**Background**

Offices, schools and small factories split one three-phase supply into many single-phase circuits. Their electrical contractors need a wall-mounted metal distribution board with encapsulated busbars, that is, busbars shut in insulation. Electricians install and extend it. Ordinary staff open its door and switch circuits.

**Goals**

- Feed at least 54 single-pole circuits of up to 25 A each, with at least ten breakers fitted at delivery.
- Isolate all three phases with one action.
- Let an electrician change one breaker without moving its neighbours.
- With the door open, leave no live part within reach of a 12 mm finger, also at unused ways.
- The door locks by key, needs at most 4 N m at a handle and opens at least 170 degrees. It comes off without tools when open, but not when shut.

**Constraints**

- Supply: 415 V, 50 Hz, four-wire, protected upstream at 250 A; prospective fault current 25 kA. Neutral for at least 150 A.
- IEC 61439, impulse 6 kV, IP42, indoors at up to 35 °C.
- Wall space 650 wide, 1250 high and 300 mm deep, handles included. M8 wall anchors. At most 60 kg as delivered.
- Breakers: 18 mm modules to DIN 43880 with 45 mm noses, for 35 x 7.5 mm top-hat rail. Their terminals take a flat pin of 5 x 1.5 mm.
- Supply cables to 120 mm² come from below, with lugs for M8. Outgoing wires to 10 mm² leave at top or bottom, each circuit with its own neutral and earth terminal. Gland positions, M20 to M63, are known only on site.
- 3,000 boards a year.
- The maker is a switchgear and enclosure firm with sheet-metal, welding, machining, coating and assembly shops. It buys castings, mouldings, pressings, turned parts, extrusions, rubber, plating and catalogue electrical parts.

# The design

**Fifty-four ways in 1250 mm**

The number of ways sets the layout. In one column, 54 modules take 54 x 18 = 972 mm. A 250 A switch is 161 long and needs about 45 above it for the busbar links and 75 below for the cable lugs. That makes 1253 mm before any room for glands, so one column is out. I use two columns, back to back on a common busbar run, with the switch below them where the supply arrives.

I build the run from moulded modules of six ways a side. Four modules give 48 ways, which is short; five give 60 in 540 mm. Breakers are fitted at the first module on both sides, so twelve are delivered.

The case comes to 580 x 1100 x 235. Between the breakers' outer ends and the side wall there is 134 mm for wires. The neutral and earth bars stand deeper, on the feet of the mounting pan, so they take no width from that channel.

**Getting 250 A to sixty terminals**

Stock pin combs would be the quick answer. Each column would carry up to 125 A a phase, and a usual comb of 16 mm² would then run at 7.8 A/mm². I choose three vertical copper bars of 20 x 5, at 2.5 A/mm² in the full section and 250 / 80 = 3.1 A/mm² across a tapped hole. Thirty branch bars of 12 x 1.5 cross them. Each dips 8 mm to one phase, takes one M4 screw, and ends on both sides in a 5 x 1.5 tooth. The tooth is the narrowest copper: 25 / 7.5 = 3.3 A/mm².

For 6 kV I need 5.5 mm of air, and I take 6.3 mm of creepage. The phase bars lie 15 mm apart and 18 mm above the tray. Branch bars pass 8 mm above them, over a polycarbonate sheet, and lie 6 mm from each other with a moulded rib between. That 6 mm is the tightest gap between bars.

A 25 kA fault peaks near 52 kA. At 35 mm centres the force is 2e-7 x 52,000² / 0.035 = 15,500 N/m, or about 15.5 N per mm of bar. Posts would leave the bars to span between them, so each bar lies in a groove along the whole run. The bases are glass-filled PBT, with cross ribs that tie the grooves together.

The neutral and earth bars are 18 x 18 brass with 60 wire tunnels each. At a tunnel 199 mm² is left, and at the second M8 hole 18 x 10 = 180 mm², worth about 47 mm² of copper. I rate them at 165 A.

A bought switch-disconnector isolates the feed. It does not protect it; the upstream device does. Moulded shrouds cover its terminals at both ends, with barriers between phases.

**A cover that people may touch**

Behind the door a 1.2 mm steel inner cover leaves only noses and handles exposed. Its windows are 46 wide for 45 noses. The tray lifts the rails 28 mm off the pan, which puts the breakers' shoulders 1.3 mm behind the cover and their noses 17.5 mm through it. Unused ways get snap-in fillers that break off pole by pole, and silicone caps on the teeth behind them.

To change a breaker, the electrician isolates the feed, undoes six screws and lifts the cover off two pegs. The breaker's clip is drawn and both its terminals slackened. It moves 1.5 mm toward the busbars to unhook, lifts 5.5 mm and slides off its tooth. The neighbours stay put.

**Door, drips and latches**

The body's edge folds in 25 mm and then forward into a lip. The lip presses 2.2 mm into a 6 mm foam gasket, a squeeze of 37%, and the step outside it is a gutter. The three hinges hide in the gutter. The free edge is 573 mm from the pins and the wall is 225 mm behind them, so the door reaches the wall at about 202 degrees.

A continuous hinge would open as far, but the door could not be lifted off. I use 6 mm pins, 25 mm long above their collars. A lug on the door's bottom return stands 2 mm under the case's lower lip, so the shut door cannot rise off them.

One latch at mid-height would leave 550 mm of free edge above and below it. Two latches, 836 mm apart, leave 132 mm. Each die-cast grip turns 90 degrees and drives a cranked 4 mm steel cam behind the body's flange. I estimate 70 N of gasket force on each cam and 2.7 N m to close. With an 80 N tug on the handle I design the cam for 150 N. The key turns a tongue into a pocket of the housing, so a forced grip loads the lock's barrel and not its wafers.

**Making 3,000 a year**

Case, door, inner cover, pan and tray are laser-cut and folded from 1.2 or 1.5 mm sheet. At 3,000 a year I would not pay for press tools of that size. The cold-rolled parts are welded and powder coated with their earth points masked. Pan and tray are galvanised and stay bare, so that they bond.

The small parts repeat far more often. Branch bars (90,000 a year), cams and hinge leaves come from progressive dies, hinge pins from cold heading. Bases, covers, shrouds, fillers and latch housings are injection moulded, with draft and even walls. Flat seals and the insulating sheet are cut with steel-rule dies. The phase bars are flat copper, cut, bent, drilled, tapped and tinned. I buy the switch, breakers, rail, insulators, locks, studs and screws. The gland plates are blank 2 mm steel over openings of 460 x 124 at top and bottom, to be drilled on site.

**Order of assembly**

The case is welded and coated, then gets its rivet nuts and hinge pins. The interior is built on the bench: bases and rails on the tray; tray and switch on the pan; phase bars, insulating sheet, branch bars and covers; then terminal bars, shrouds, caps and breakers. It drops onto four M8 studs. Gland plates and inner cover follow, each with its earth lead. The door, complete with gasket and latches, is hung open and bonded last.

**Check against the brief**

- Circuits: met, 60 ways for 54 needed and twelve breakers for ten. Together the ways can average 250 / 20 = 12.5 A; 25 A in one is part of the heat test.
- One-action isolation: met by the three-pole switch.
- Breaker change: met; neighbours are not moved.
- Finger safety: met on the drawing. The gaps are 2.5 mm round the cover, 1.5 mm round the switch and 1 mm between filler poles, all under 12 mm.
- Door: opens to about 202 degrees for 170 needed, met. Shut, it is held on its pins with 2 mm of play, met. Open, it lifts off its pins by hand, once its earth lead is undone. A hexagon nut there would need a spanner, so a knurled nut of 24 mm holds the lead's ring, and the lead's clip opens by hand: removal without tools is met. Turned by hand to about 0.7 N m, the nut presses on the ring with 0.7 / (0.2 x 0.006) = 580 N; the joint has to be tested at the lead's fault current. Key lock, met. Handle torque to be tested, estimated at 2.7 N m of the 4 allowed.
- Space: met, 580 x 1116 x 255 mm over gland screws and locks, within 650 x 1250 x 300.
- Mass: met, 53.6 kg of at most 60.
- Neutral: rated 165 A for 150 A needed; temperature rise to be tested.
- Fault withstand, impulse and IP42: to be tested. Play in the notches leaves 6 - 2 x 0.2 = 5.6 mm between branch bars, which meets the 5.5 mm of clearance, and the rib lengthens the path. I put the shortest creepage near 9 mm, to be measured.
- Heat: to be tested. I estimate 135 W at full load, and 135 / (1.43 m² x 5.5 W/m²K) = 17 K mean rise, so 52 °C inside at 35 °C. The breakers' derating there has to be worked out.
- Breaker, rail, wire, anchor and gland interfaces: met, with 5 x 1.5 teeth, 35 x 7.5 rail, 5.5 mm tunnels for 10 mm², 10 mm holes for M8 and 124 mm openings for M63. M8 lugs: met only with narrow palms, since the switch's terminal recesses are 25 mm wide. I pack three such lugs with each board, in the size of supply cable that the order states.

Some weak spots stay open. The neutral has half the copper value of a phase, so loads rich in harmonics need care. They can overheat it without tripping the upstream device, so the label states the neutral's tested rating and, for loads that may exceed it, calls for an upstream device that also senses the neutral. The door bows between its latches, and I expect the squeeze there to fall to about 1.6 mm. The gland gaskets also lose squeeze between screws. If IP42 fails there, the door needs a stiffener and the plates more screws. The gasket is strip with glued corners, which depend on the fitter. The latches have no return spring, so a grip can be left half turned until a detent is added. The door's earth nut is only hand-tight, and can be forgotten when the door is hung again; a warning beside the stud has to be added before release. A 50 N push may move the inner cover by up to 2 mm, so the finger test has to include it.

The model that follows shows neither the label's print nor the lugs. The board cannot be released until the neutral's test has given the label its figure.

design.py (build123d, millimetres) builds the pieces and their assembly, and ends with product, the parts list, where each made piece names the folder of its shop programs. Its other words: bodies: what moves as one, the first standing still; joins: how the copies of a body hold; joints: a tree, each at 0 in the pose drawn; after: joints that move first; holds_by: the pair that keeps a setting, or hand, or load; lifts_off: kept on by its weight, or free to be pulled out; stops: copies that meet at the end of a range; order: each copy with the way it comes from, and how far; show: about six seconds of the product at work; stands: false if it is held, hung or bolted down; mounted: what a wall, door or bench holds; along: threaded on before the wire is fixed; yearly: how many are made in a year; spec: the ratings, loads, sizes and flows of such a product; turn: leaves its place by turning; tools: tool points with their payload; harnesses: wires and cables with their ends, holds and runs, cut to length. Part 1 of 2:

FILE: design.py
"""Wall-mounted steel distribution board: 60 poles on an encapsulated 250 A busbar chassis."""
from math import radians, tan

from build123d import *

# Case pieces: x right, y back from the door's face, z up. Fittings: x right, y up, z toward the user.

# Case
W, D, H = 580, 235, 1100
T, R = 1.5, 1.5  # sheet, inside bend radius
DOOR_D, FRONT = 20, 24  # door's return; the body's front flange
GUTTER, LIP_Y = 25, 5.3  # the step round the opening, and the tip of its sealing lip
EDGE_BREAK = 0.3  # the outer sheets' cut edges are brushed off in the flat, before bending
SEAM, RELIEF = 0.2, 0.8  # root gap of the seams and bend relief; the welds fill both
GASKET_W, GASKET_T = 12, 6  # door gasket of soft foam (12 kPa at 30%), squeezed 37%
WALL_HOLES, KEYHOLE = (420, 1000), 12  # for M8 anchors; the wall and their sealing washers shut them
GLAND, GLAND_T, GLAND_Y, GLAND_PITCH = (572, 188), 2, 134, (250, 160)
GLAND_OPENING, GLAND_FOAM, GLAND_GAP = (460, 124), 2.3, 1.5  # the same soft foam; the rivet nuts' heads set the gap
LABEL, LABEL_AT = (68, 22, 0.2), (251, H / 2 - 16)
MID = H / 2 + GLAND_GAP + GLAND_T + 4.6  # height of the case's middle; the lowest screw heads are at 0

# Concealed lift-off hinges
PIN_D, PIN_L, COLLAR_D, COLLAR_T = 6, 25, 10, 2
KNURL_D = 6.08  # mean diameter of a straight knurl whose crests are 6.3
LEAF_H, LEAF_T, DOOR_LEAF_BORE, CURL, ARM_SLANT = 30, 2.5, 6.4, 295, 15
HINGE_X, HINGE_Y, HINGE_Z = W / 2 - T - LEAF_T - DOOR_LEAF_BORE / 2, 10, (-430, 0, 430)
DOOR_SWING = 207  # the door's free edge meets the wall at 202, before anything levers the hinges
HINGE_NOTCH = 13.5  # the door's return passes the body leaves
LIFT_LUG_X, LIFT_LUG_W, LIFT_PLAY = 190, 100, 2  # a lug under the bottom lip keeps the shut door on its pins

# Latches; heights are from the door's face
LATCH_X, LATCH_Z, GRIP_RISE = -222, (418, -418), 7  # the grip turns above its bezel's middle
BEZEL, CROWN, CROWN_R = (72, 98), 14, 320
WELL_R, LEDGE, GRIP_TOP, LOCK_DROP, LOCK_HEAD = 31, 3.5, 18, 17, 18
CUP_R, CUP_FLOOR, HUB_END, SEAL_T, SEAL_GAP = 26.3, -6.5, -17, 1.5, 1
DISC_EDGE = 1  # the back of the grip's disc is rounded to clear the well's corner
LATCH_SCREWS = (54, 66)
SPINDLE_D, SQUARE, RING_BORE, RING_GROOVE = 15, 11, 18.3, 4.2
LEAD_IN, LEAD_IN_L = 0.5, 1.5  # 18 degrees on spindle and groove, for the O-ring (ISO 3601-2)
DRIVE_D = SPINDLE_D - 2 * LEAD_IN  # over the square's corners, which the O-ring passes without touching
LOCK_D, LOCK_FLATS, LOCK_L, PLUG_D, TONGUE = 12, 10.5, 18, 8.5, 12
POCKET_R = TONGUE + 1.2  # the key still locks with the grip 4 degrees short of its stop
CAM_L, CAM_W, CAM_T, CAM_Z = 54, 24, 4, HUB_END - 0.5  # with the grip's end float
STOP_AT, STOP_T = 14.5, 3.5
SPINDLE_END = CAM_Z - CAM_T + 0.3  # short of the cam's back, so that the screw clamps the cam
WALL, PILOT, CLEAR, BOSS_D = 2.5, 3, 4, 8  # mouldings; holes and bosses for 3.5 tapping screws
CORNER_R, ROOT_R = WALL / 2, WALL / 4  # inside radii of mouldings: between walls, and at ribs and bosses

# Escutcheon and its side rails
ESC, ESC_T, ESC_Y, ESC_SCREWS = (522, 1042), 1.2, 36, (496, 440)
RAIL_Y = ESC_Y + ESC_T
SIDE_RAIL, KNOB_X, WINDOW = (55, 25, 1030), 200, 46
PEG_D, PEG_L, PEG_Z, ESC_SLOT = 6, 25, 220, (11, 8)  # it hangs on two pegs; slots let it centre on the breakers
CASE_STUDS, RAIL_STUD = [(180, -500), (180, 500), (-180, -500), (120, -500)], (248, -300)  # earth studs: x, z
ESC_STUD, DOOR_STUD, GLAND_STUD = (210, 200), (215, -30), (205, 160)  # the last is x, y
STUD_FLANGE, RING_T, CLIP_DROP, CLIP_H = 1, 1, 50, 4.5  # spacers and ring lugs lie on the studs' flanges
CLINCH_M4, CLINCH_M5, CLINCH_M6 = 5.4, 6.4, 8.75  # shanks and holes of the clinch nuts
CARD, POCKET_Z = (148, 210, 0.5), 60

# Pan and chassis; heights are from the tray's face
PAN_W, PAN_L, PAN_FOOT, PAN_Y, PAN_Z, PAN_STUDS = 320, 860, 68, 118, 30, (356, 800)
PAN_FLANGE, SPACER_H, PAN_STUD_L = 25, 8, 25
PAN_D = D - T - STUD_FLANGE - SPACER_H - PAN_Y
TRAY_W, TRAY_L, TRAY_FOOT, TRAY_H, TRAY_SCREWS = 260, 560, 22, 28, (284, 250)
PITCH, MODULES, WAYS = 18, 5, 6  # pole pitch; modules, and branch bars in each
MODULE_L = WAYS * PITCH
BUS_L, BUS_W, BUS_Z = MODULES * MODULE_L, 130, 160
TRAY_Y, TRAY_Z = PAN_Y - TRAY_H, BUS_Z + (TRAY_L - BUS_L) / 2
PHASE_PITCH, BAR_W, BAR_T, BAR_R, BAR_SEAT = 35, 20, 5, 7.5, 18
PHASES = (-PHASE_PITCH, 0, PHASE_PITCH)
BAR_TOP, GROOVE_W, CHANNEL_W, CHANNEL_FLOOR = BAR_SEAT + BAR_T, BAR_W + 0.6, BAR_W - 6, 11
SEAT_RELIEF = 0.9  # radius and depth of the round relief under each edge of a phase bar
BRANCH_W, BRANCH_T, DIP, DIP_FLAT = 12, 1.5, 8, 14
TOOTH_W, TOOTH_L, TOOTH_H = 5, 13.5, BAR_TOP + DIP  # comb pin 5 x 1.5 x 13.5
BASE_TOP, FENCE_TOP = TOOTH_H + BRANCH_T, TRAY_Y - RAIL_Y - 0.8
PLATE_W, PLATE_T, COVER_TOP, BOSS_X = 102, 1, 36.5, 56
BASE_SCREWS = [(s * 54, s * 2 * PITCH) for s in (1, -1)]
MODULE_AT = [(k - (MODULES - 1) / 2) * MODULE_L for k in range(MODULES)]
WAY_AT = [(BUS_L - PITCH) / 2 - k * PITCH for k in range(MODULES * WAYS)]  # from the top: L1, L2, L3, L1 ...
DIN_W, DIN_TROUGH, DIN_H, DIN_T, DIN_R = 35, 27, 7.5, 1, 0.8  # IEC 60715 top hat 35 x 7.5
DIN_SLOT, DIN_SLOT_AT = (15, 5.3), [25 * (k - 10.5) for k in range(22)]
DIN_X = BUS_W / 2 + 47  # half of a 90 module, and room to unhook it
BREAKER_L, LEVER_Z, LEVER_THROW = 85, 60, 50
FOOT_D, HOOK, CATCH_TRAVEL = 5, 1, 3  # a breaker's foot: depth, reach behind the lips, stroke of its clip
FILLER_W, FILLER_H, FILLER_LEG, TOOTH_CAP = 50, 12, 4.5, (8, 4.5)
FILLER_T, FILLER_SLIT, FILLER_WEB, FILLER_R = 1.6, 1, 0.5, 0.7

# Main switch and shrouds; heights are from the pan's face
SWITCH, NOSE, SWITCH_SCREWS, SWITCH_FOOT = (105, 161, 70), (105, 90, 86), (35, 110), 30
PAD_Y, PAD_TOP, TOGGLE_Z, THROW = 70, 30, 76, 30
SHROUD_W, SHROUD_L, SHROUD_LAP, SHROUD_H, NOTCH_H = 114, 45, 26, 73, 56
SHROUD_END, END_CAP_L, EAR = SHROUD_L - 0.5, 14, 14
SUPPLY_END, ENTRY = 75, (22, 51)  # covers narrow-palm lugs to 120 mm2, which reach 70 from their bolts
KNOCKOUT_T, KNOCKOUT_BACK = 1.8, SUPPLY_END - 0.4
SILL_L, SILL_H, SILL_T, SILL_Y = 106, 25, 3, SUPPLY_END - WALL - 1
SILL_HOLES = [(s * PHASE_PITCH / 2, 14) for s in (-1, 1)]
SWITCH_Z = BUS_Z - BUS_L / 2 - SHROUD_L - SWITCH[1] / 2
CRANK_AT, CRANK = -BUS_L / 2 - 12, TRAY_H + BAR_SEAT - PAD_TOP  # the phase bar steps down at 45 degrees
BAR_HOLE = SWITCH_Z + PAD_Y - BUS_Z
BAR_ENDS = (BAR_HOLE - 9.5, BUS_L / 2 - 1)

# They stand on the pan's feet, behind and outside the breakers' wires
LINK, LINK_X, POST_H = (18, 730, 18), 210, 30
LINK_BOLTS, LINK_FIXINGS = (-350, -320), [-292 + 215 * k for k in range(4)]  # the end bolt is the incomer's
TUNNEL_D, TUNNEL_Z, TUNNEL_TAP, TUNNEL_DRILL, TUNNEL_SCREW = 5.5, 10, 9.3, 10.5, 12
TUNNEL_PITCH, TUNNEL_ROW, TUNNEL_POINT = 10, 20, 2.1 * tan(radians(20))
TUNNEL_AT = [y + 12.5 + TUNNEL_PITCH * k for y in LINK_FIXINGS[:-1] for k in range(TUNNEL_ROW)]

UP = (Align.CENTER, Align.CENTER, Align.MIN)
DOWN = (Align.CENTER, Align.CENTER, Align.MAX)
SIDES = (-1, 1)


def grid(pitch, nx=2, ny=2, at=(0, 0)):
    return [(at[0] + (i - (nx - 1) / 2) * pitch[0], at[1] + (j - (ny - 1) / 2) * pitch[1]) for i in range(nx) for j in range(ny)]


def folded(path, t=T, r=R):
    """Section of a bent sheet: the path is one face, and the metal lies to its left."""
    points = [Vector(p) for p in path]
    normals = [(b - a).normalized().rotate(Axis.Z, 90) for a, b in zip(points, points[1:])]
    pairs = list(zip(normals[:1] + normals, normals + normals[-1:]))
    others = [p + (a + b) * (t / (1 + a.dot(b))) for p, (a, b) in zip(points, pairs)]
    with BuildSketch() as section:
        Polygon(*points, *others[::-1], align=None)
        for p, q, (a, b) in list(zip(points, others, pairs))[1:-1]:
            inner, outer = (q, p) if a.cross(b).Z > 0 else (p, q)
            fillet(section.vertices().sort_by_distance(inner)[0], r)
            fillet(section.vertices().sort_by_distance(outer)[0], r + t)
    return section.sketch


def top_hat(width, height, foot):
    right = [(width / 2 + foot, T - height), (width / 2, T - height), (width / 2, 0)]
    return folded(right + [(-x, z) for x, z in right[::-1]])


def drafted(width, length, z0, z1, at=(0, 0), draft=1, corner=0):
    """A block that narrows from z0 to z1."""
    with BuildPart() as block:
        with BuildSketch():
            RectangleRounded(width, length, corner) if corner else Rectangle(width, length)
        extrude(amount=abs(z1 - z0), taper=draft)
    return Location((*at, z0), (180 * (z1 < z0), 0, 0)) * block.part


def circles(*patterns):
    """A sketch of holes; each pattern is a diameter and its places."""
    with BuildSketch() as holes:
        for d, places in patterns:
            with Locations(*places):
                Circle(d / 2)
    return holes.sketch


def cut_edges(sheet, t=T, shortest=4):
    """The edges in which the faces of a sheet meet its cuts, but for the short ones that corner welds cover."""
    cuts = sheet.faces().filter_by(lambda face: 2 * face.area < t * sum(edge.length for edge in face.edges()))
    edges = [edge for face in cuts for edge in face.edges()]
    return [edge for edge in edges if edges.count(edge) == 1 and edge.length > shortest]


def edges_at(part, z):
    """The edges that lie level at one height."""
    return part.edges().filter_by(lambda edge: all(abs((edge @ u).Z - z) < 0.001 for u in (0, 0.5, 1)))


# ---------------------------------------------------------------- case
def make_body(deburred=True):
    right = [(W / 2 - GUTTER, LIP_Y), (W / 2 - GUTTER, FRONT), (W / 2, FRONT), (W / 2, D)]
    with BuildPart() as body:
        extrude(folded(right + [(-x, y) for x, y in right[::-1]]), H / 2, both=True)
        with Locations((0, 0, H / 2), (0, 0, -H / 2)):  # the lips end under those of the end panels
            Box(W - 2 * (GUTTER - R), 4 * FRONT, 2 * (GUTTER + T), mode=Mode.SUBTRACT)
        with BuildSketch(Plane.XZ.offset(-D)):
            add(circles((10, grid(WALL_HOLES)[::2])))
            with Locations(*[(x, z - KEYHOLE) for x, z in grid(WALL_HOLES)[1::2]]):  # it is hung on the upper anchors first
                Circle(8.5)
                SlotCenterPoint((0, KEYHOLE / 2), (0, KEYHOLE), 10)
        extrude(amount=T, mode=Mode.SUBTRACT)
        if deburred:
            chamfer(cut_edges(body, shortest=FRONT - LIP_Y), EDGE_BREAK)
    return body.part


def make_end_panel(deburred=True):
    flange = W - 2 * (GUTTER - R + SEAM)
    with BuildPart() as panel:
        with BuildSketch():
            with Locations((0, (FRONT + D) / 2)):
                RectangleRounded(W - 2 * (T + SEAM), D - FRONT - 2 * (T + SEAM), R)
            with Locations((0, FRONT)):
                Rectangle(flange + 2 * RELIEF, 2 * (R + T + 1), mode=Mode.SUBTRACT)
        extrude(amount=-T)
        extrude(Plane.YZ * folded([(FRONT + 10, 0), (FRONT, 0), (FRONT, -GUTTER), (LIP_Y, -GUTTER)]), flange / 2, both=True)
        with BuildSketch(Pos(0, GLAND_Y)):
            RectangleRounded(*GLAND_OPENING, 8)
            add(circles((9, grid(GLAND_PITCH, 3))))
        extrude(amount=-T, mode=Mode.SUBTRACT)
        if deburred:
            chamfer(cut_edges(panel), EDGE_BREAK)
    return panel.part


def make_gland_plate(deburred=True):
    with BuildPart() as plate:
        with BuildSketch():
            RectangleRounded(*GLAND, 3)
            add(circles((7, grid(GLAND_PITCH, 3))), mode=Mode.SUBTRACT)
        extrude(amount=GLAND_T)
        if deburred:
            chamfer(cut_edges(plate, GLAND_T), EDGE_BREAK)
    return plate.part


def make_gland_gasket():  # narrow, so that the plate squeezes it between the screws too; drawn free
    with BuildPart() as gasket:
        with BuildSketch():
            RectangleRounded(GLAND_OPENING[0] + 20, GLAND_OPENING[1] + 20, 18)
            RectangleRounded(*GLAND_OPENING, 8, mode=Mode.SUBTRACT)
        extrude(amount=GLAND_FOAM)
    return gasket.part


def make_side_rail():  # its origin is where its face meets the side wall
    ledge, leg, length = SIDE_RAIL
    x = (ESC_SCREWS[0] - W) / 2 + T
    with BuildPart() as rail:
        extrude(Plane.XZ * folded([(0, -leg), (0, 0), (-ledge, 0)]), length / 2, both=True)
        extrude(circles((CLINCH_M6, grid(ESC_SCREWS, 1, 3, at=(x, 0)))), -T, mode=Mode.SUBTRACT)
    return rail.part


def latch_cutout(screw_hole):
    with BuildSketch() as cutout:
        Circle(CUP_R + WALL + 0.7)
        with Locations((0, -LOCK_DROP)):
            Circle(POCKET_R + WALL + 0.7)
        add(circles((screw_hole, grid(LATCH_SCREWS))))
    return cutout.sketch


def make_door(deburred=True):
    with BuildPart() as door:
        extrude(folded([(-W / 2, DOOR_D), (-W / 2, 0), (W / 2, 0), (W / 2, DOOR_D)]), H / 2 - R - T, both=True)
        extrude(Plane.YZ * folded([(DOOR_D, H / 2), (0, H / 2), (0, -H / 2), (DOOR_D, -H / 2)]), W / 2 - R - T, both=True)
        for s in SIDES:  # the returns close the corners, which are welded and dressed
            with Locations((s * (W - T) / 2, (DOOR_D + R + T) / 2, 0)):
                Box(T, DOOR_D - R - T, H - 2 * (T + SEAM))
            with Locations((0, (DOOR_D + R + T) / 2, s * (H - T) / 2)):
                Box(W, DOOR_D - R - T, T)
        with BuildSketch(Plane.YZ.offset(W / 2)):
            with Locations(*[(DOOR_D, z - LEAF_H / 2) for z in HINGE_Z]):
                RectangleRounded(2 * HINGE_NOTCH, LEAF_H + 4, 1.5)
        extrude(amount=-T, mode=Mode.SUBTRACT)
        with BuildSketch(Plane.XZ):
            with Locations(*[(LATCH_X, z) for z in LATCH_Z]):
                add(latch_cutout(CLEAR))
        extrude(amount=-T, mode=Mode.SUBTRACT)
        if deburred:
            chamfer(cut_edges(door), EDGE_BREAK)
    return door.part


def make_anti_lift_lug():  # spot-welded on the door's bottom return; it swings clear as the door opens
    with BuildPart() as lug:
        extrude(Plane.YZ * folded([(R + T + 1, 0), (DOOR_D, 0), (DOOR_D, GUTTER - T - LIFT_PLAY)]), LIFT_LUG_W / 2, both=True)
    return lug.part


def make_door_gasket():
    w, h = W - 2 * GUTTER - T, H - 2 * GUTTER - T
    with BuildPart() as gasket:
        with BuildSketch():
            Rectangle(w + GASKET_W, h + GASKET_W)
            Rectangle(w - GASKET_W, h - GASKET_W, mode=Mode.SUBTRACT)
        extrude(amount=GASKET_T)
    return gasket.part


def leaf(path, bore, start):
    """A hinge leaf whose end is curled round the z axis, from the angle start."""
    with BuildPart() as part:
        with BuildSketch(Plane.XZ.rotated((0, 0, start))):
            with Locations(((bore + LEAF_T) / 2, LEAF_H / 2)):
                Rectangle(LEAF_T, LEAF_H)
        revolve(revolution_arc=CURL)
        extrude(folded(path, LEAF_T, LEAF_T), LEAF_H)
    return part.part


def make_body_leaf():
    lip, end = W / 2 - GUTTER - HINGE_X, Vector(0, -PIN_D / 2 - LEAF_T).rotate(Axis.Z, -ARM_SLANT)
    return leaf([(lip, 11), (lip, end.Y + (end.X - lip) * tan(radians(ARM_SLANT))), end], PIN_D, -90 - ARM_SLANT)


def make_door_leaf():
    back = DOOR_LEAF_BORE / 2 + LEAF_T
    return leaf([(back, -9.5), (back, 0)], DOOR_LEAF_BORE, 0)


def pin_profile():
    knurl, r, top = KNURL_D / 2, PIN_D / 2, COLLAR_T + PIN_L
    return [(0, -PIN_L), (knurl - 0.5, -PIN_L), (knurl, 1 - PIN_L), (knurl, 0), (COLLAR_D / 2, 0),
            (COLLAR_D / 2, COLLAR_T), (r, COLLAR_T), (r, top - 2), (r - 1, top), (0, top)]


def make_hinge_pin():  # knurled below its collar
    with BuildPart() as pin:
        with BuildSketch(Plane.XZ):
            Polygon(*pin_profile(), align=None)
        revolve()
    return pin.part


def slip(width, height, t):
    with BuildPart() as part:
        with BuildSketch():
            RectangleRounded(width, height, 1.5)
        extrude(amount=t)
    return part.part


def make_label():
    return slip(*LABEL)


def make_circuit_card():
    return slip(*CARD)


def make_escutcheon():  # its returns lap the case's lips and keep fingers out
    w, h = ESC
    with BuildPart() as panel:
        extrude(Plane.YZ * folded([(-h / 2, 14), (-h / 2, -ESC_T), (h / 2, -ESC_T), (h / 2, 14)], ESC_T), w / 2, both=True)
        with BuildSketch():
            with Locations((-DIN_X, BUS_Z), (DIN_X, BUS_Z)):  # DIN 43880 windows for 45 noses
                Rectangle(WINDOW, BUS_L + 2)
            with Locations((0, SWITCH_Z)):
                RectangleRounded(NOSE[0] + 3, NOSE[1] + 3, 1.5)
            with Locations((w / 2, RAIL_STUD[1])):  # for the door's earth lead; the side rail closes it
                RectangleRounded(50, 100, 5)
            with Locations(*grid(ESC_SCREWS, 2, 3), *grid(ESC_SCREWS, 2, 1, at=(0, PEG_Z))):
                SlotOverall(*ESC_SLOT)
            add(circles((5.5, [(-KNOB_X, 0), (KNOB_X, 0)])))
        extrude(amount=-T, mode=Mode.SUBTRACT)
    return panel.part


# ---------------------------------------------------------------- latch
def dome(top):
    with BuildPart() as cap:
        with Locations((0, 0, top - CROWN_R)):
            Sphere(CROWN_R, rotation=(90, 0, 0))
    return cap.part


def cup(grow, top, bottom):
    """The room behind the grip, with the pocket that takes the lock's tongue."""
    with BuildPart() as part:
        for y, r in ((0, CUP_R + grow), (-LOCK_DROP, POCKET_R + grow)):
            with Locations((0, y, bottom)):
                Cone(r - 0.2, r, top - bottom, align=UP)
        fillet(edges_at(part, bottom), CORNER_R + grow)
    return part.part


def bezel_cores():  # the bezel is hollow from behind
    with BuildPart() as hollow:
        with BuildSketch(Plane.XY.offset(SEAL_GAP)) as plan:
            with Locations((0, -GRIP_RISE)):
                Rectangle(BEZEL[0] - 2 * WALL, BEZEL[1] - 2 * WALL)
            Circle(WELL_R + WALL + 0.1, mode=Mode.SUBTRACT)
            fillet(plan.vertices(), 1.5)
        extrude(amount=CROWN, taper=1)
        add(dome(CROWN - WALL), mode=Mode.INTERSECT)
        fillet(hollow.faces().filter_by(GeomType.SPHERE).edges(), 1)
    return hollow.part


def make_latch_housing():
    with BuildPart() as housing:
        add(drafted(*BEZEL, SEAL_GAP, CROWN + 1, at=(0, -GRIP_RISE), draft=2, corner=3))
        add(dome(CROWN), mode=Mode.INTERSECT)
        with Locations((0, 0, LEDGE)):
            Cone(WELL_R, WELL_R + 0.8, CROWN, align=UP, mode=Mode.SUBTRACT)
        fillet(housing.faces().filter_by(GeomType.SPHERE).edges(), 1.2)
        fillet(edges_at(housing, LEDGE), CORNER_R)
        add(bezel_cores(), mode=Mode.SUBTRACT)
        add(cup(WALL, SEAL_GAP, CUP_FLOOR - WALL))
        fillet(edges_at(housing, SEAL_GAP).filter_by(Edge.is_interior), CORNER_R)
        # two ribs cross the floor; each carries a stop for a flank of the cam
        ribs = []
        for length, middle, end in ((45, 0, HUB_END + 1), (10, CAM_W / 2 + 4.9, CAM_Z - CAM_T)):
            ribs += [drafted(STOP_T, length, CUP_FLOOR, end, at=(-STOP_AT, middle), draft=0.7, corner=0.5),
                     drafted(length, STOP_T, CUP_FLOOR, end, at=(middle, -STOP_AT), draft=0.7, corner=0.5)]
        add(ribs)
        fillet(housing.edges(Select.NEW).filter_by_position(Axis.Z, CUP_FLOOR - 2 * WALL, 0), ROOT_R)
        add(cup(0, LEDGE, CUP_FLOOR), mode=Mode.SUBTRACT)
        with Locations((0, 0, CUP_FLOOR)):  # the spindle's bearing
            Cone(SPINDLE_D / 2 + WALL + 0.2, SPINDLE_D / 2 + WALL, -CUP_FLOOR, align=UP)
            fillet(edges_at(housing, CUP_FLOOR).sort_by_distance((0, 0, 0))[0], CORNER_R)
            Cone(RING_BORE / 2 + 1.8, RING_BORE / 2 + 2, CUP_FLOOR - HUB_END, align=DOWN)
            fillet(housing.edges(Select.NEW), ROOT_R)
        with Locations((0, 0, HUB_END)):
            Cone(SPINDLE_D / 2 + 0.15, SPINDLE_D / 2 + 0.32, -HUB_END, align=UP, mode=Mode.SUBTRACT)
            Cylinder(RING_BORE / 2, RING_GROOVE, align=UP, mode=Mode.SUBTRACT)
            Cone(RING_BORE / 2 + LEAD_IN, RING_BORE / 2, LEAD_IN_L, align=UP, mode=Mode.SUBTRACT)
        fillet(edges_at(housing, HUB_END + LEAD_IN_L), 1)
        with Locations(*grid(LATCH_SCREWS)):  # the bosses seat on the door and limit the seal's squeeze
            Cone(BOSS_D / 2, BOSS_D / 2 + 0.15, 10, align=UP)
            fillet(housing.edges(Select.NEW), ROOT_R)
            Cone(PILOT / 2 + 0.05, PILOT / 2 - 0.05, 9, align=UP, mode=Mode.SUBTRACT)
    return housing.part


def make_latch_seal():  # drawn free
    with BuildPart() as seal:
        with BuildSketch():
            with Locations((0, -GRIP_RISE)):
                RectangleRounded(BEZEL[0] - 1, BEZEL[1] - 1, 2.5)
            add(latch_cutout(BOSS_D + 0.6), mode=Mode.SUBTRACT)
        extrude(amount=SEAL_T)
    return seal.part


def grip_cores():  # the bar is hollow from behind
    with BuildPart() as cores:
        with BuildSketch(Plane.XY.offset(LEDGE)):
            side = [(3.4, 8), (6.9, 3.9), (7.7, 12), (11.5, 25)]
            Polygon(*side, *[(-x, y) for x, y in side[::-1]], align=None)
            for s in SIDES:
                Polygon(*[(s * 0.9, -9.2), (s * 8.2, -13.5), (s * 7, -4.5)][::s], align=None)
        extrude(amount=GRIP_TOP - WALL - LEDGE, taper=1)
        fillet(cores.edges().group_by(Axis.Z, tol_digits=1)[1], 0.7)
    return cores.part


def make_grip():
    with BuildPart() as grip:
        with BuildSketch(Plane.XY.offset(LEDGE + WALL)) as bar:  # waisted bar, round the lock at its foot
            with BuildLine():
                ThreePointArc((-10.5, -14), (0, -LOCK_DROP - 11), (10.5, -14))
                ThreePointArc((-15, 26), (0, WELL_R - 1), (15, 26))
                for s in SIDES:
                    ThreePointArc((s * 10.5, -14), (s * 9, 0), (s * 15, 26))
            make_face()
            fillet(bar.vertices(), 3)
        extrude(amount=GRIP_TOP - LEDGE - WALL, dir=(0, 0, 1), taper=2)
        fillet(grip.edges().group_by(Axis.Z)[-1], 1.5)
        with Locations((0, 0, LEDGE)):
            Cylinder(WELL_R - 0.4, WALL, align=UP)
            fillet(edges_at(grip, LEDGE), DISC_EDGE)
            Cone(SPINDLE_D / 2, SPINDLE_D / 2 + 0.2, LEDGE - CAM_Z - LEAD_IN_L, align=DOWN)
        with Locations((0, 0, CAM_Z)):  # the O-ring's lead-in
            Cone(DRIVE_D / 2, SPINDLE_D / 2, LEAD_IN_L, align=UP)
        fillet(edges_at(grip, CAM_Z + LEAD_IN_L), 1)
        with BuildSketch(Plane.YX.offset(-CAM_Z)):  # square drive
            Circle(DRIVE_D / 2)
            Rectangle(SQUARE, SQUARE, mode=Mode.INTERSECT)
        extrude(amount=CAM_Z - SPINDLE_END, taper=0.7)
        chamfer(edges_at(grip, SPINDLE_END), 0.4)
        with Locations((0, 0, SPINDLE_END)):  # cored for an M6 thread-rolling screw, and on up the spindle
            Cone(2.85, 2.4, GRIP_TOP - WALL - SPINDLE_END, align=UP, mode=Mode.SUBTRACT)
        add(grip_cores(), mode=Mode.SUBTRACT)
        with BuildSketch(Pos(0, -LOCK_DROP, LEDGE)):  # for an M12 lock barrel with two flats
            Circle(LOCK_D / 2 + 0.5)
            Rectangle(LOCK_FLATS + 1, 2 * LOCK_D, mode=Mode.INTERSECT)
        extrude(amount=GRIP_TOP - LEDGE, taper=1.5, mode=Mode.SUBTRACT)
    return grip.part


def make_cam():
    crank = FRONT + T + CAM_Z  # the tip bears on the back of the body's flange
    with BuildPart() as cam:
        with BuildSketch() as plan:
            Circle(CAM_W / 2)
            Rectangle(CAM_L, CAM_W, align=(Align.MAX, Align.CENTER))
            fillet(plan.vertices().sort_by_distance((-CAM_L, -CAM_W))[0], 3)
        extrude(amount=-crank - CAM_T)
        side = folded([(CAM_W, 0), (-22, 0), (-22 - crank, -crank), (-CAM_L, -crank)], CAM_T, CAM_T)
        extrude(Plane.XZ * side, CAM_W, both=True, mode=Mode.INTERSECT)
        wing = folded([(CAM_W / 2 + 11, -crank - 3), (CAM_W / 2 + 3, -crank), (0, -crank)], CAM_T, CAM_T)
        extrude(Plane.YZ.offset(-CAM_L) * wing, 16)  # lead-in ramp of 20 degrees
        with BuildSketch():
            Circle(DRIVE_D / 2 + 0.1)
            Rectangle(SQUARE + 0.15, SQUARE + 0.15, mode=Mode.INTERSECT)
        extrude(amount=-CAM_T, mode=Mode.SUBTRACT)
    return cam.part


# ---------------------------------------------------------------- interior
# Screws in clinch nuts: three patterns on the pan, two on the tray
TRAY_FIXINGS = grid(TRAY_SCREWS, 2, 3, at=(0, TRAY_Z - PAN_Z))
SHROUD_FIXINGS = [(side * (SHROUD_W + EAR) / 2, SWITCH_Z - PAN_Z + s * (SWITCH[1] + end) / 2)
                  for s, end in ((1, SHROUD_END), (-1, SUPPLY_END)) for side in SIDES]
SILL_FIXINGS = [(x, y + SWITCH_Z - PAN_Z - SWITCH[1] / 2 - SILL_Y) for x, y in SILL_HOLES]
RAIL_FIXINGS = [(s * DIN_X, y) for s in SIDES for y in DIN_SLOT_AT[::7]]
END_CAP_FIXINGS = grid((BUS_W + EAR, 0), 2, 1, at=(0, BUS_Z - TRAY_Z + (BUS_L + END_CAP_L) / 2))


def make_pan():
    edge = -PAN_L / 2 - R - T
    with BuildPart() as pan:
        extrude(Plane.XZ * top_hat(PAN_W, PAN_D, PAN_FOOT), PAN_L / 2, both=True)
        flange = folded([(edge + 10, 0), (edge, 0), (edge, -PAN_FLANGE)])  # it takes the push of the incoming cables
        extrude(Plane.YZ * flange, PAN_W / 2 - 5, both=True)
        holes = circles((10.5, grid(PAN_STUDS)),
                        (CLINCH_M4, TRAY_FIXINGS + SHROUD_FIXINGS + SILL_FIXINGS),
                        (CLINCH_M5, grid(SWITCH_SCREWS, at=(0, SWITCH_Z - PAN_Z))),
                        (7, [(-LINK_X, y) for y in LINK_FIXINGS]),
                        (CLINCH_M6, [(LINK_X, y) for y in LINK_FIXINGS]))
        extrude(holes, -PAN_D, mode=Mode.SUBTRACT)
        with BuildSketch(Pos(0, TRAY_Z - PAN_Z)):  # air reaches the back of the tray
            RectangleRounded(TRAY_W - 10, TRAY_L - 60, 10)
        extrude(amount=-T, mode=Mode.SUBTRACT)
        with BuildSketch(Plane.YZ):  # and passes through the legs; the small holes take ties for the outgoing wires
            with Locations(*grid((260, 0), 3, 1, at=(0, -PAN_D / 2))):
                SlotOverall(220, 60)
                add(circles((6, grid((130, 0), 2, 1, at=(0, 39)))))
        extrude(amount=PAN_W, both=True, mode=Mode.SUBTRACT)
    return pan.part


def make_tray():
    with BuildPart() as tray:
        extrude(Plane.XZ * top_hat(TRAY_W, TRAY_H, TRAY_FOOT), TRAY_L / 2, both=True)
        holes = circles((5, grid(TRAY_SCREWS, 2, 3)),
                        (CLEAR, [(x, y + m + BUS_Z - TRAY_Z) for m in MODULE_AT for x, y in BASE_SCREWS]),
                        (CLINCH_M5, RAIL_FIXINGS), (CLINCH_M4, END_CAP_FIXINGS))
        extrude(holes, -TRAY_H, mode=Mode.SUBTRACT)
    return tray.part


def make_din_rail():
    right = [(DIN_TROUGH / 2, 0), (DIN_TROUGH / 2, DIN_H - DIN_T), (DIN_W / 2, DIN_H - DIN_T)]
    with BuildPart() as rail:
        extrude(Plane.XZ * folded([(-x, z) for x, z in right[::-1]] + right, DIN_T, DIN_R), TRAY_L / 2, both=True)
        with BuildSketch():
            with Locations(*[(0, y) for y in DIN_SLOT_AT]):
                SlotOverall(*DIN_SLOT, rotation=90)
        extrude(amount=DIN_T, mode=Mode.SUBTRACT)
    return rail.part


def base_cores():
    """The base is hollow from behind, in three bays; the ribs between them tie the grooves together in a short circuit."""
    bay = (MODULE_L - WALL) / 3
    spans = [(0, BUS_W - 2 * WALL, CHANNEL_FLOOR)]
    for edge, top in ((CHANNEL_W / 2 + WALL, BAR_SEAT - SEAT_RELIEF), (GROOVE_W / 2 + WALL, BAR_TOP)):
        spans += [(s * (a + b) / 2, b - a, top) for a, b in ((edge, PHASE_PITCH - edge), (PHASE_PITCH + edge, BUS_W / 2 - WALL)) for s in SIDES]
    with BuildPart() as core:
        add([drafted(width, bay - WALL, 0, top - WALL, at=(x, 0)) for x, width, top in spans])
        fillet(core.edges().filter_by_position(Axis.Z, WALL, BAR_TOP), CORNER_R)
    return [Pos(0, y) * core.part for y in (-bay, 0, bay)]


def make_busbar_base():
    groove, channel, inside = GROOVE_W / 2, CHANNEL_W / 2, BUS_W / 2 - WALL
    with BuildPart() as base:
        add(drafted(BUS_W, MODULE_L - 0.2, 0, BASE_TOP, draft=0.6))
        with BuildSketch(Plane.XZ) as room:
            Polygon((-inside, BAR_TOP), (inside, BAR_TOP), (inside + 0.1, BASE_TOP), (-inside - 0.1, BASE_TOP), align=None)
            fillet(room.vertices().group_by(Axis.Y)[0], CORNER_R)
            step = [(channel - 0.2, CHANNEL_FLOOR), (channel, BAR_SEAT), (groove, BAR_SEAT), (groove + 0.1, BAR_TOP)]
            with Locations(*[(x, 0) for x in PHASES]):  # each bar lies on shoulders over an air channel
                Polygon(*step, *[(-x, z) for x, z in step[::-1]], align=None)
                with Locations(*[(s * (groove - SEAT_RELIEF), BAR_SEAT) for s in SIDES]):
                    Circle(SEAT_RELIEF)
            fillet(room.vertices().group_by(Axis.Y)[0], CORNER_R)
        extrude(amount=MODULE_L, both=True, mode=Mode.SUBTRACT)
        with BuildSketch(Plane.YZ):  # flared notches hold each branch bar square while it is screwed down
            with Locations(*grid((PITCH, 0), WAYS, 1, at=(0, BASE_TOP))):
                Trapezoid(TOOTH_W + 1.2, BRANCH_T, 75, rotation=180, align=(Align.CENTER, Align.MIN))
        extrude(amount=BUS_W, both=True, mode=Mode.SUBTRACT)
        add(base_cores(), mode=Mode.SUBTRACT)
        with Locations((-BOSS_X, 0, BAR_TOP), (BOSS_X, 0, BAR_TOP)):
            Cone(BOSS_D / 2, BOSS_D / 2 + 0.2, 13, align=DOWN)
            Cone(PILOT / 2 - 0.06, PILOT / 2 + 0.06, 10.5, align=DOWN, mode=Mode.SUBTRACT)
        with Locations(*BASE_SCREWS):
            Cone(BOSS_D / 2, BOSS_D / 2 + 0.25, BAR_TOP, align=UP)
            Cone(PILOT / 2 + 0.05, PILOT / 2 - 0.15, BAR_TOP - 3, align=UP, mode=Mode.SUBTRACT)
        fillet(edges_at(base, BAR_TOP - WALL).filter_by(GeomType.CIRCLE), ROOT_R)
    return base.part


def make_busbar_cover():
    ceiling, inside = COVER_TOP - WALL, BUS_W - 2 * WALL - 0.6
    with BuildPart() as cover:
        with Locations((0, 0, ceiling)):
            Box(BUS_W, MODULE_L - 0.2, WALL, align=UP)
        for s in SIDES:  # a lip over the teeth, and a fence that backs the escutcheon and keeps fingers off their roots
            for root, tip in ((ceiling, BASE_TOP + 0.2), (COVER_TOP, FENCE_TOP)):
                add(drafted(WALL, MODULE_L - 0.2, root, tip, at=(s * (BUS_W - WALL) / 2, 0)))
        for _, y in grid((0, PITCH), 1, WAYS - 1):  # barriers between the branch bars; they hold the plate down
            add(drafted(inside, 1.8, ceiling, BAR_TOP + PLATE_T, at=(0, y)))
        for s in SIDES:
            add(drafted(inside, 1.6, ceiling, BAR_TOP + PLATE_T, at=(0, s * (MODULE_L / 2 - 0.9))))
        with Locations((-BOSS_X, 0, BAR_TOP), (BOSS_X, 0, BAR_TOP)):
            Cone(BOSS_D / 2, BOSS_D / 2 + 0.2, ceiling - BAR_TOP, align=UP)
            Cone(CLEAR / 2 + 0.15, CLEAR / 2, ceiling - BAR_TOP, align=UP, mode=Mode.SUBTRACT)
            Cylinder(CLEAR / 2, COVER_TOP, align=UP, mode=Mode.SUBTRACT)
    return cover.part


def make_insulating_plate():  # one sheet over all modules and their joints, with a window for each dip
    with BuildPart() as plate:
        with BuildSketch():
            RectangleRounded(PLATE_W, BUS_L, 2)
            with Locations(*[(PHASES[k % 3], y) for k, y in enumerate(WAY_AT)]):
                RectangleRounded(BAR_W - 1, BRANCH_W + 1, 1, mode=Mode.SUBTRACT)
            with Locations((PHASES[0], BUS_L / 2), (PHASES[2], -BUS_L / 2)):  # the end windows are open
                Rectangle(BAR_W - 1, PITCH, mode=Mode.SUBTRACT)
        extrude(amount=PLATE_T)
    return plate.part


def phase_bar(phase):
    """It is tapped at every third way, for the branch bars of its phase."""
    path = [(BAR_ENDS[0], -CRANK), (CRANK_AT - CRANK, -CRANK), (CRANK_AT, 0), (BAR_ENDS[1], 0)]
    with BuildPart() as bar:
        extrude(Plane.YZ * folded(path, BAR_T, BAR_R), BAR_W / 2, both=True)
        extrude(circles((4, [(0, y) for y in WAY_AT[phase::3]]), (8.4, [(0, BAR_HOLE)])), CRANK, both=True, mode=Mode.SUBTRACT)
    return bar.part


def make_left_phase_bar():
    return phase_bar(0)


def make_phase_bar():
    return phase_bar(1)


def make_right_phase_bar():
    return phase_bar(2)


def branch_bar(x):
    """It dips to the phase bar at x, and ends in a tooth at each side."""
    tip, flat, shoulder = BUS_W / 2 + TOOTH_L, DIP_FLAT / 2, BOSS_X - 4
    path = [(-tip, 0), (x - flat - DIP, 0), (x - flat, -DIP), (x + flat, -DIP), (x + flat + DIP, 0), (tip, 0)]
    edge = [(tip, TOOTH_W / 2), (shoulder + 3, TOOTH_W / 2), (shoulder, BRANCH_W / 2)]
    edge += [(-u, v) for u, v in edge[::-1]]
    with BuildPart() as bar:
        extrude(Plane.XZ * folded(path, BRANCH_T, BRANCH_T), BRANCH_W, both=True)
        with BuildSketch():
            Polygon(*edge, *[(-u, -v) for u, v in edge], align=None)
            add(circles((4.5, [(x, 0)])), mode=Mode.SUBTRACT)
        extrude(amount=2 * DIP, both=True, mode=Mode.INTERSECT)
    return bar.part


def make_outer_branch_bar():
    return branch_bar(PHASES[0])


def make_middle_branch_bar():
    return branch_bar(PHASES[1])


def hood_block(width, start, end, height, inset):
    """The outside of a hood or, inset by a wall, its inside. The open side leans back."""
    with BuildPart() as block:
        add(drafted(width - 2 * inset, 4 * end, 0, height - inset, at=(0, -end - inset)))
        fillet(block.edges().filter_by_position(Axis.Z, WALL, height + WALL), CORNER_R + WALL - inset)
        add(drafted(2 * width, 4 * end, 0, height, at=(0, start + 2 * end), draft=3), mode=Mode.INTERSECT)
    return block.part


def hood(width, start, end, height, barriers=0):
    """A moulded hood on two ears, open at y = start and shut at y = end. Its phase barriers hang down to the height barriers."""
    with BuildPart() as room:
        add(hood_block(width, start, end, height, WALL))
        if barriers:
            add([drafted(3.2, 2 * end, height - WALL, barriers, at=(s * PHASE_PITCH / 2, end + 0.3)) for s in SIDES], mode=Mode.SUBTRACT)
            roots = [edge for axis in (Axis.Y, Axis.Z) for edge in room.faces().sort_by(axis)[-1].edges()]
            fillet([edge for edge in roots if 0.5 < abs(abs(edge.center().X) - PHASE_PITCH / 2) < WALL], CORNER_R)
    with BuildPart() as part:
        add(hood_block(width, start, end, height, 0))
        with BuildSketch(Pos(0, end / 2)):
            RectangleRounded(width + 2 * EAR, 12, 3)
            add(circles((4.8, grid((width + EAR, 0), 2, 1))), mode=Mode.SUBTRACT)
        extrude(amount=WALL)
        fillet(edges_at(part, WALL).filter_by(Edge.is_interior), CORNER_R)
        add(room.part, mode=Mode.SUBTRACT)
    return part.part


def shroud_gates():
    """A gate for each phase bar; the busbar housing shuts them."""
    with BuildPart() as gates:
        with BuildSketch(Plane.XZ.offset(-SHROUD_L)):
            with Locations(*[(x, 0) for x in PHASES]):
                Trapezoid(28, NOTCH_H, 87, align=(Align.CENTER, Align.MIN))
        extrude(amount=2 * WALL, both=True)
    return gates.part


def make_terminal_shroud():
    with BuildPart() as shroud:
        add(hood(SHROUD_W, -SHROUD_LAP, SHROUD_END, SHROUD_H, barriers=15))
        add(shroud_gates(), mode=Mode.SUBTRACT)
    return shroud.part


def entries(end):
    """A block in each cable entry, from inside the supply shroud to y = end."""
    with BuildPart() as blocks:
        add([drafted(ENTRY[0], 20, 0, ENTRY[1], at=(x, SUPPLY_END)) for x in PHASES])
        add(drafted(2 * SHROUD_W, 2 * end, 0, SHROUD_H), mode=Mode.INTERSECT)
    return blocks.part


def make_supply_shroud():  # a knock-out shuts each cable entry; it laps the wall by 0.4 and tears out from its free end
    with BuildPart() as shroud:
        add(hood(SHROUD_W, -SHROUD_LAP, SUPPLY_END, SHROUD_H, barriers=SILL_H + 1))
        add(drafted(SHROUD_W - 10, WALL, 0, WALL, at=(0, KNOCKOUT_BACK + KNOCKOUT_T - WALL / 2)))  # a toe under the end wall
        add(entries(KNOCKOUT_BACK + KNOCKOUT_T))
        add(entries(KNOCKOUT_BACK), mode=Mode.SUBTRACT)
    return shroud.part


def make_cable_sill():  # an insulating angle that shuts the entries behind the cables
    with BuildPart() as sill:
        with BuildSketch(Plane.YZ):
            Rectangle(SILL_H, SILL_T, align=Align.MIN)
            Rectangle(SILL_T, SILL_H, align=Align.MIN)
        extrude(amount=SILL_L / 2, both=True)
        extrude(circles((4.5, SILL_HOLES)), SILL_T, mode=Mode.SUBTRACT)
    return sill.part


def make_end_cap():
    with BuildPart() as cap:
        add(hood(BUS_W, 0, END_CAP_L, COVER_TOP))
        with BuildSketch(Plane.XY.offset(COVER_TOP)):  # the channels' air leaves here
            with Locations(*[(x, END_CAP_L / 2) for x in PHASES]):
                SlotOverall(28, 2.4)
        extrude(amount=-WALL, mode=Mode.SUBTRACT)
    return cap.part


def make_tooth_cap():
    with BuildPart() as cap:
        add(drafted(*TOOTH_CAP, 0, TOOTH_L + 1.5, corner=1))
        add(drafted(TOOTH_W + 0.3, BRANCH_T + 0.3, 0, TOOTH_L / 2), mode=Mode.SUBTRACT)
        Box(TOOTH_W - 0.5, BRANCH_T - 0.2, TOOTH_L, align=UP, mode=Mode.SUBTRACT)  # drawn free; it stretches over the tooth
    return cap.part


def blank_pole():
    """One pole of the filler. Its legs are drawn free, 0.15 wider each side than the window that they press on."""
    x, length, ceiling = WINDOW / 2 + 0.15, PITCH - FILLER_SLIT, FILLER_H - FILLER_T
    outside = [(x - 0.6, -FILLER_LEG), (x + 0.8, -ESC_T - 0.9), (x + 0.8, -ESC_T - 0.45), (x, -ESC_T - 0.4),  # barb
               (x, 0), (FILLER_W / 2, 0), (FILLER_W / 2, 1.4), (x, 1.4), (x - 0.2, FILLER_H)]
    half = [(x - 1.6, ceiling), (x - 1.3, -FILLER_LEG)] + outside
    with BuildPart() as pole:
        with BuildSketch(Plane.XZ) as section:
            Polygon(*half, *[(-u, v) for u, v in half[::-1]], align=None)
            fillet(section.vertices().group_by(Axis.Y)[-2], FILLER_R)
            fillet(section.vertices().group_by(Axis.Y)[-1], FILLER_R + FILLER_T)
        extrude(amount=length / 2, both=True)
        add(drafted(2 * WINDOW, length, 0, FILLER_H) + drafted(2 * WINDOW, length, 0, -FILLER_LEG), mode=Mode.INTERSECT)
        for s in SIDES:  # end walls, which stand clear of the legs
            add(drafted(WINDOW - 5, 1.3, ceiling, 0.2, at=(0, s * (length / 2 - 1)), draft=0.7))
    return pole.part


def make_pole_filler():  # only a thin web joins its poles, so that they snap off one by one
    with BuildPart() as filler:
        pole = blank_pole()
        with GridLocations(0, PITCH, 1, WAYS):
            add(pole)
        with Locations((0, 0, FILLER_H - FILLER_T)):
            Box(WINDOW - 4.5, MODULE_L - PITCH, FILLER_WEB, align=UP)
        roots = edges_at(filler, FILLER_H - FILLER_T).filter_by(lambda edge: edge.length > PITCH)
        fillet(roots.sort_by(Axis.Y)[2:-2], FILLER_R)  # the end walls' roots; the slits over the web stay sharp, to snap
    return filler.part


def make_terminal_bar():
    with BuildPart() as bar:
        Box(*LINK, align=UP)
        extrude(circles((8, [(0, y) for y in LINK_BOLTS]), (7, [(0, y) for y in LINK_FIXINGS])), LINK[2], mode=Mode.SUBTRACT)
        extrude(Plane.YZ * circles((TUNNEL_D, [(y, TUNNEL_Z) for y in TUNNEL_AT])), LINK[0], both=True, mode=Mode.SUBTRACT)
        with Locations(*[(0, y, LINK[2]) for y in TUNNEL_AT]):  # M5, tapped until the screw's dome reaches the floor
            CounterBoreHole(2.1, 2.5, TUNNEL_TAP, TUNNEL_DRILL)
            with Locations((0, 0, -TUNNEL_DRILL)):  # the drill's point leaves a shallow seat in the floor
                Cone(0, 2.1, TUNNEL_POINT, align=DOWN, mode=Mode.SUBTRACT)
    return bar.part


def make_lock_barrel():
    with BuildPart() as barrel:
        Cylinder(LOCK_D / 2, LOCK_L, align=DOWN)
        Box(LOCK_FLATS, LOCK_D, 2 * LOCK_L, mode=Mode.INTERSECT)
        Cylinder(LOCK_HEAD / 2, 1.5, align=UP)
        chamfer(barrel.edges().group_by(Axis.Z)[-1], 0.8)
        Hole(PLUG_D / 2 + 0.05)
    return barrel.part


def make_lock_plug():
    with BuildPart() as plug:
        with Locations((0, 0, 1.5)):
            Cylinder(PLUG_D / 2, LOCK_L + 5.5, align=DOWN)
            Box(1.8, 6, 16, align=DOWN, mode=Mode.SUBTRACT)
        with BuildSketch(Plane.XY.offset(-LOCK_L - 0.2)):  # the tongue is a sector, whose rim bears on the pocket's wall
            Polygon((0, 0), (-TONGUE / 2, -TONGUE), (TONGUE, -TONGUE), align=None)
            Circle(TONGUE, mode=Mode.INTERSECT)
            Circle(5)
        extrude(amount=-3)
    return plug.part


def make_switch_toggle():
    with BuildPart() as toggle:
        Cylinder(8, 16, rotation=(0, 90, 0))
        Box(16, 9, 32, align=UP)
        fillet(toggle.edges().group_by(Axis.Z)[-1], 2)
    return toggle.part


def make_switch_case():
    with BuildPart() as case:
        Box(*SWITCH, align=UP)
        Box(*NOSE, align=UP)
        with Locations((0, 0, PAD_TOP - 6)), GridLocations(PHASE_PITCH, 2 * PAD_Y, 3, 2):
            Box(25, SWITCH[1] - 2 * PAD_Y, SWITCH[2], align=UP, mode=Mode.SUBTRACT)
            Cylinder(4.5, 12, align=DOWN, mode=Mode.SUBTRACT)
        with Locations((0, 0, SWITCH[2])), GridLocations(*SWITCH_SCREWS, 2, 2):
            CounterBoreHole(2.75, 5.25, SWITCH[2] - SWITCH_FOOT)
        with BuildSketch(Plane.YZ.shift_origin((0, 0, TOGGLE_Z))):  # the toggle's gate
            Circle(8.1)
            for angle in (-THROW / 2, 0, THROW / 2):
                Rectangle(9, 20, rotation=angle, align=(Align.CENTER, Align.MIN))
        extrude(amount=8.1, both=True, mode=Mode.SUBTRACT)
    return case.part


def make_switch_pad():
    with BuildPart() as pad:
        Box(23, 20, 6, align=DOWN)
        Hole(4)
    return pad.part


JAW_Z = TOOTH_H + BRANCH_T - DIN_H  # a breaker's fixed jaws, above its rail


def make_breaker_case():  # DIN 43880 module; z = 0 is the rail's face, the fixed hook and the line terminal are at -x
    with BuildPart() as case:
        with Locations((0, 0, -FOOT_D)):
            Box(BREAKER_L, PITCH - 0.2, 44 + FOOT_D, align=UP)
        Box(45, PITCH - 0.2, 64, align=UP)
        with Locations(((CATCH_TRAVEL + 0.5) / 2, 0, 0)):
            Box(DIN_W - 2 * HOOK + CATCH_TRAVEL + 0.5, PITCH, FOOT_D, align=DOWN, mode=Mode.SUBTRACT)
        Box(DIN_W + 0.2, PITCH, DIN_T + 0.2, align=DOWN, mode=Mode.SUBTRACT)
        Box(BREAKER_L, 10.1, 4, align=(Align.MIN, Align.CENTER, Align.MAX), mode=Mode.SUBTRACT)  # the clip's guide
        with Locations((0, 0, JAW_Z + 1.5)), GridLocations(BREAKER_L - 13, 0, 2, 1):
            Box(13, 9, 9, align=DOWN, mode=Mode.SUBTRACT)
            Cylinder(3.1, 20, align=UP, mode=Mode.SUBTRACT)
        with BuildSketch(Plane.XZ.shift_origin((0, 0, LEVER_Z))):  # the toggle's gate
            Circle(5.1)
            for angle in (-LEVER_THROW / 2, LEVER_THROW / 2):
                Rectangle(4, 10, rotation=angle, align=(Align.CENTER, Align.MIN))
        extrude(amount=6.1, both=True, mode=Mode.SUBTRACT)
    return case.part


def make_breaker_clip():  # a spring inside the case presses it onto the outer lip; a screwdriver in its eye latches it open
    lip, nose, end = DIN_W / 2 + 0.1, DIN_W / 2 - HOOK, BREAKER_L / 2 + 6
    with BuildPart() as clip:
        with BuildSketch(Plane.XZ):
            Polygon((lip, -0.1), (lip, -DIN_T - 0.2), (nose, -DIN_T - 0.2), (nose, -2), (lip + 0.4, -4), (end, -4), (end, -0.1), align=None)
        extrude(amount=5, both=True)
        with Locations((end - 3, 0, 0)):
            Box(2, 6, FOOT_D, align=DOWN, mode=Mode.SUBTRACT)
    return clip.part


def make_breaker_toggle():
    with BuildPart() as toggle:
        Cylinder(5, 12, rotation=(90, 0, 0))
        Box(4, 12, 13, align=UP)
    return toggle.part


def make_breaker_terminal():  # the cage that its screw draws up under the tooth is left out
    with BuildPart() as terminal:
        Box(13, 9, 1.5, align=UP)
        Cylinder(3, 12, align=UP)
        with Locations((0, 0, 12)):
            Box(6, 1, 3, mode=Mode.SUBTRACT)
    return terminal.part


def make_insulator():
    with BuildPart() as post:
        Cylinder(12, POST_H, align=UP)
        with BuildSketch(Plane.XY.offset(0.3 * POST_H)):
            RegularPolygon(15, 8)
        extrude(amount=0.4 * POST_H)
        with Locations((0, 0, 0), (0, 0, POST_H)):
            Cylinder(3, 0.7 * POST_H, mode=Mode.SUBTRACT)
    return post.part


def make_card_pocket():  # the card stands on y = 0
    with BuildPart() as pocket:
        with Locations((0, -3, 0)):
            Box(CARD[0] + 7, 160, 2.6, align=(Align.CENTER, Align.MIN, Align.MIN))
        with Locations((0, 0, 1)):
            Box(CARD[0] + 1, 160, 0.6, align=(Align.CENTER, Align.MIN, Align.MIN), mode=Mode.SUBTRACT)
    return pocket.part


def make_lead_clip():
    with BuildPart() as clip:
        Box(20, 20, 1.2, align=UP)
        Box(8, 10, 8.5, align=UP)
        with Locations((0, 0, CLIP_H)):
            Cylinder(2.4, 10, rotation=(90, 0, 0), mode=Mode.SUBTRACT)
    return clip.part


# ---------------------------------------------------------------- fasteners
def make_pan_screw(d, length):
    head, high = {3.5: (6.6, 2.9), 4: (8, 3.1), 5: (9.5, 3.7), 6: (12, 4.6)}[d]
    with BuildPart() as screw:
        Cylinder(head / 2, high, align=UP)
        fillet(screw.edges().group_by(Axis.Z)[-1], 0.58 * high)
        Cylinder(d / 2, length, align=DOWN)
        chamfer(screw.edges().group_by(Axis.Z)[0], 0.6)
        with Locations((0, 0, high)), PolarLocations(0, 2, angular_range=180):
            Box(0.9 * d, 0.2 * d, high, mode=Mode.SUBTRACT)
    return screw.part


def make_tunnel_screw():  # its dome meets the tunnel's floor while the head is still 0.9 clear of the bar
    with BuildPart() as screw:
        add(make_pan_screw(5, TUNNEL_SCREW - 3))
        with Locations((0, 0, 2.5 - TUNNEL_SCREW)):
            Cylinder(2.5, 2, align=UP)
            Sphere(2.5, arc_size2=0, align=DOWN)
    return screw.part


def make_peg():
    with BuildPart() as peg:
        Cylinder(PEG_D / 2 + 0.5, STUD_FLANGE, align=UP)
        Cylinder(PEG_D / 2, PEG_L - 4, align=UP)
        with Locations((0, 0, PEG_L)):
            Cone(PEG_D / 2, PEG_D / 2 - 1, 4, align=DOWN)
    return peg.part


def make_lug_bolt():
    with BuildPart() as bolt:
        with BuildSketch():
            RegularPolygon(6.5, 6, major_radius=False)
        extrude(amount=5.3)
        Cylinder(4, 16, align=DOWN)
    return bolt.part

def make_nut(d, flats, high, flange=0):
    with BuildPart() as nut:
        with BuildSketch():
            RegularPolygon(flats / 2, 6, major_radius=False)
        extrude(amount=high)
        if flange:
            Cylinder(flange / 2, 1.2, align=UP)
        Hole(d / 2)
    return nut.part


def make_round(bore, *steps):
    """Washers, studs and round nuts; each step is a diameter and its two heights."""
    with BuildPart() as part:
        for d, z0, z1 in steps:
            with Locations((0, 0, z0)):
                Cylinder(d / 2, z1 - z0, align=UP)
        if bore:
            Hole(bore / 2)
    return part.part


def make_weld_stud(d, length):  # the wide flange is kept bare, as the earth contact
    return make_round(0, (16, 0, STUD_FLANGE), (d, STUD_FLANGE, length))


def make_rivet_nut():  # closed, so that no water follows the screw; its bulge and seal are left out
    with BuildPart() as nut:
        add(make_round(7.2, (13, 0, GLAND_GAP), (8.9, -7.5, 0)))
        add(make_round(6, (8.9, -20, -7.5)))
        add(make_round(0, (8.9, -22, -20)))
    return nut.part


# ---------------------------------------------------------------- places
def front(x, z, y):
    """A fitting that faces the user, z above the case's middle and y behind the door's face."""
    return Location((x, y, MID + z), (90, 0, 0))


def rear(x, z, y):
    return front(x, z, y) * FLIP


FLIP, HALF_TURN = Rot(0, 180, 0), Rot(0, 0, 180)
CASE = Pos(0, 0, MID)
ENDS = [CASE * turn * Pos(0, 0, H / 2) for turn in (Rot(), FLIP)]
GLAND_HOLES = [end * Pos(x, y) for end in ENDS for x, y in grid(GLAND_PITCH, 3, at=(0, GLAND_Y))]
HINGES = [CASE * Pos(HINGE_X, HINGE_Y, z) for z in HINGE_Z]
LATCHES = [front(LATCH_X, z, 0) for z in LATCH_Z]
LOCKS = [latch * Pos(0, -LOCK_DROP, GRIP_TOP) for latch in LATCHES]
PAN, TRAY, BUS, MAIN = front(0, PAN_Z, PAN_Y), front(0, TRAY_Z, TRAY_Y), front(0, BUS_Z, TRAY_Y), front(0, SWITCH_Z, PAN_Y)
DIPS = [BUS * Pos(PHASES[k % 3], y, BAR_TOP + BRANCH_T) for k, y in enumerate(WAY_AT)]
BREAKERS = [BUS * Pos(0, y, DIN_H) * turn * Pos(DIN_X, 0) for turn in (HALF_TURN, Rot()) for y in WAY_AT[:WAYS]]
FEET = PAN * Pos(0, 0, T - PAN_D)
NEUTRAL, EARTH = FEET * Pos(-LINK_X, 0, POST_H), FEET * Pos(LINK_X, 0)
LUGS = ([MAIN * Pos(x, PAD_Y, PAD_TOP + BAR_T) for x in PHASES] + [MAIN * Pos(x, -PAD_Y, PAD_TOP) for x in PHASES]
        + [NEUTRAL * Pos(0, y, LINK[2]) for y in LINK_BOLTS]
        + [EARTH * Pos(0, LINK_BOLTS[0], LINK[2]), EARTH * Pos(0, LINK_BOLTS[1], LINK[2] + RING_T)])
EARTH_STUDS = ([front(x, z, D - T) for x, z in CASE_STUDS] + [front(*RAIL_STUD, RAIL_Y)]
               + [end * Pos(*GLAND_STUD, GLAND_GAP) * FLIP for end in ENDS] + [rear(*ESC_STUD, RAIL_Y), rear(*DOOR_STUD, T)])
CLIP = EARTH_STUDS[-1] * Pos(0, -CLIP_DROP)

if __name__ == "__main__":
    def at(places, piece):
        return [place * piece for place in places]
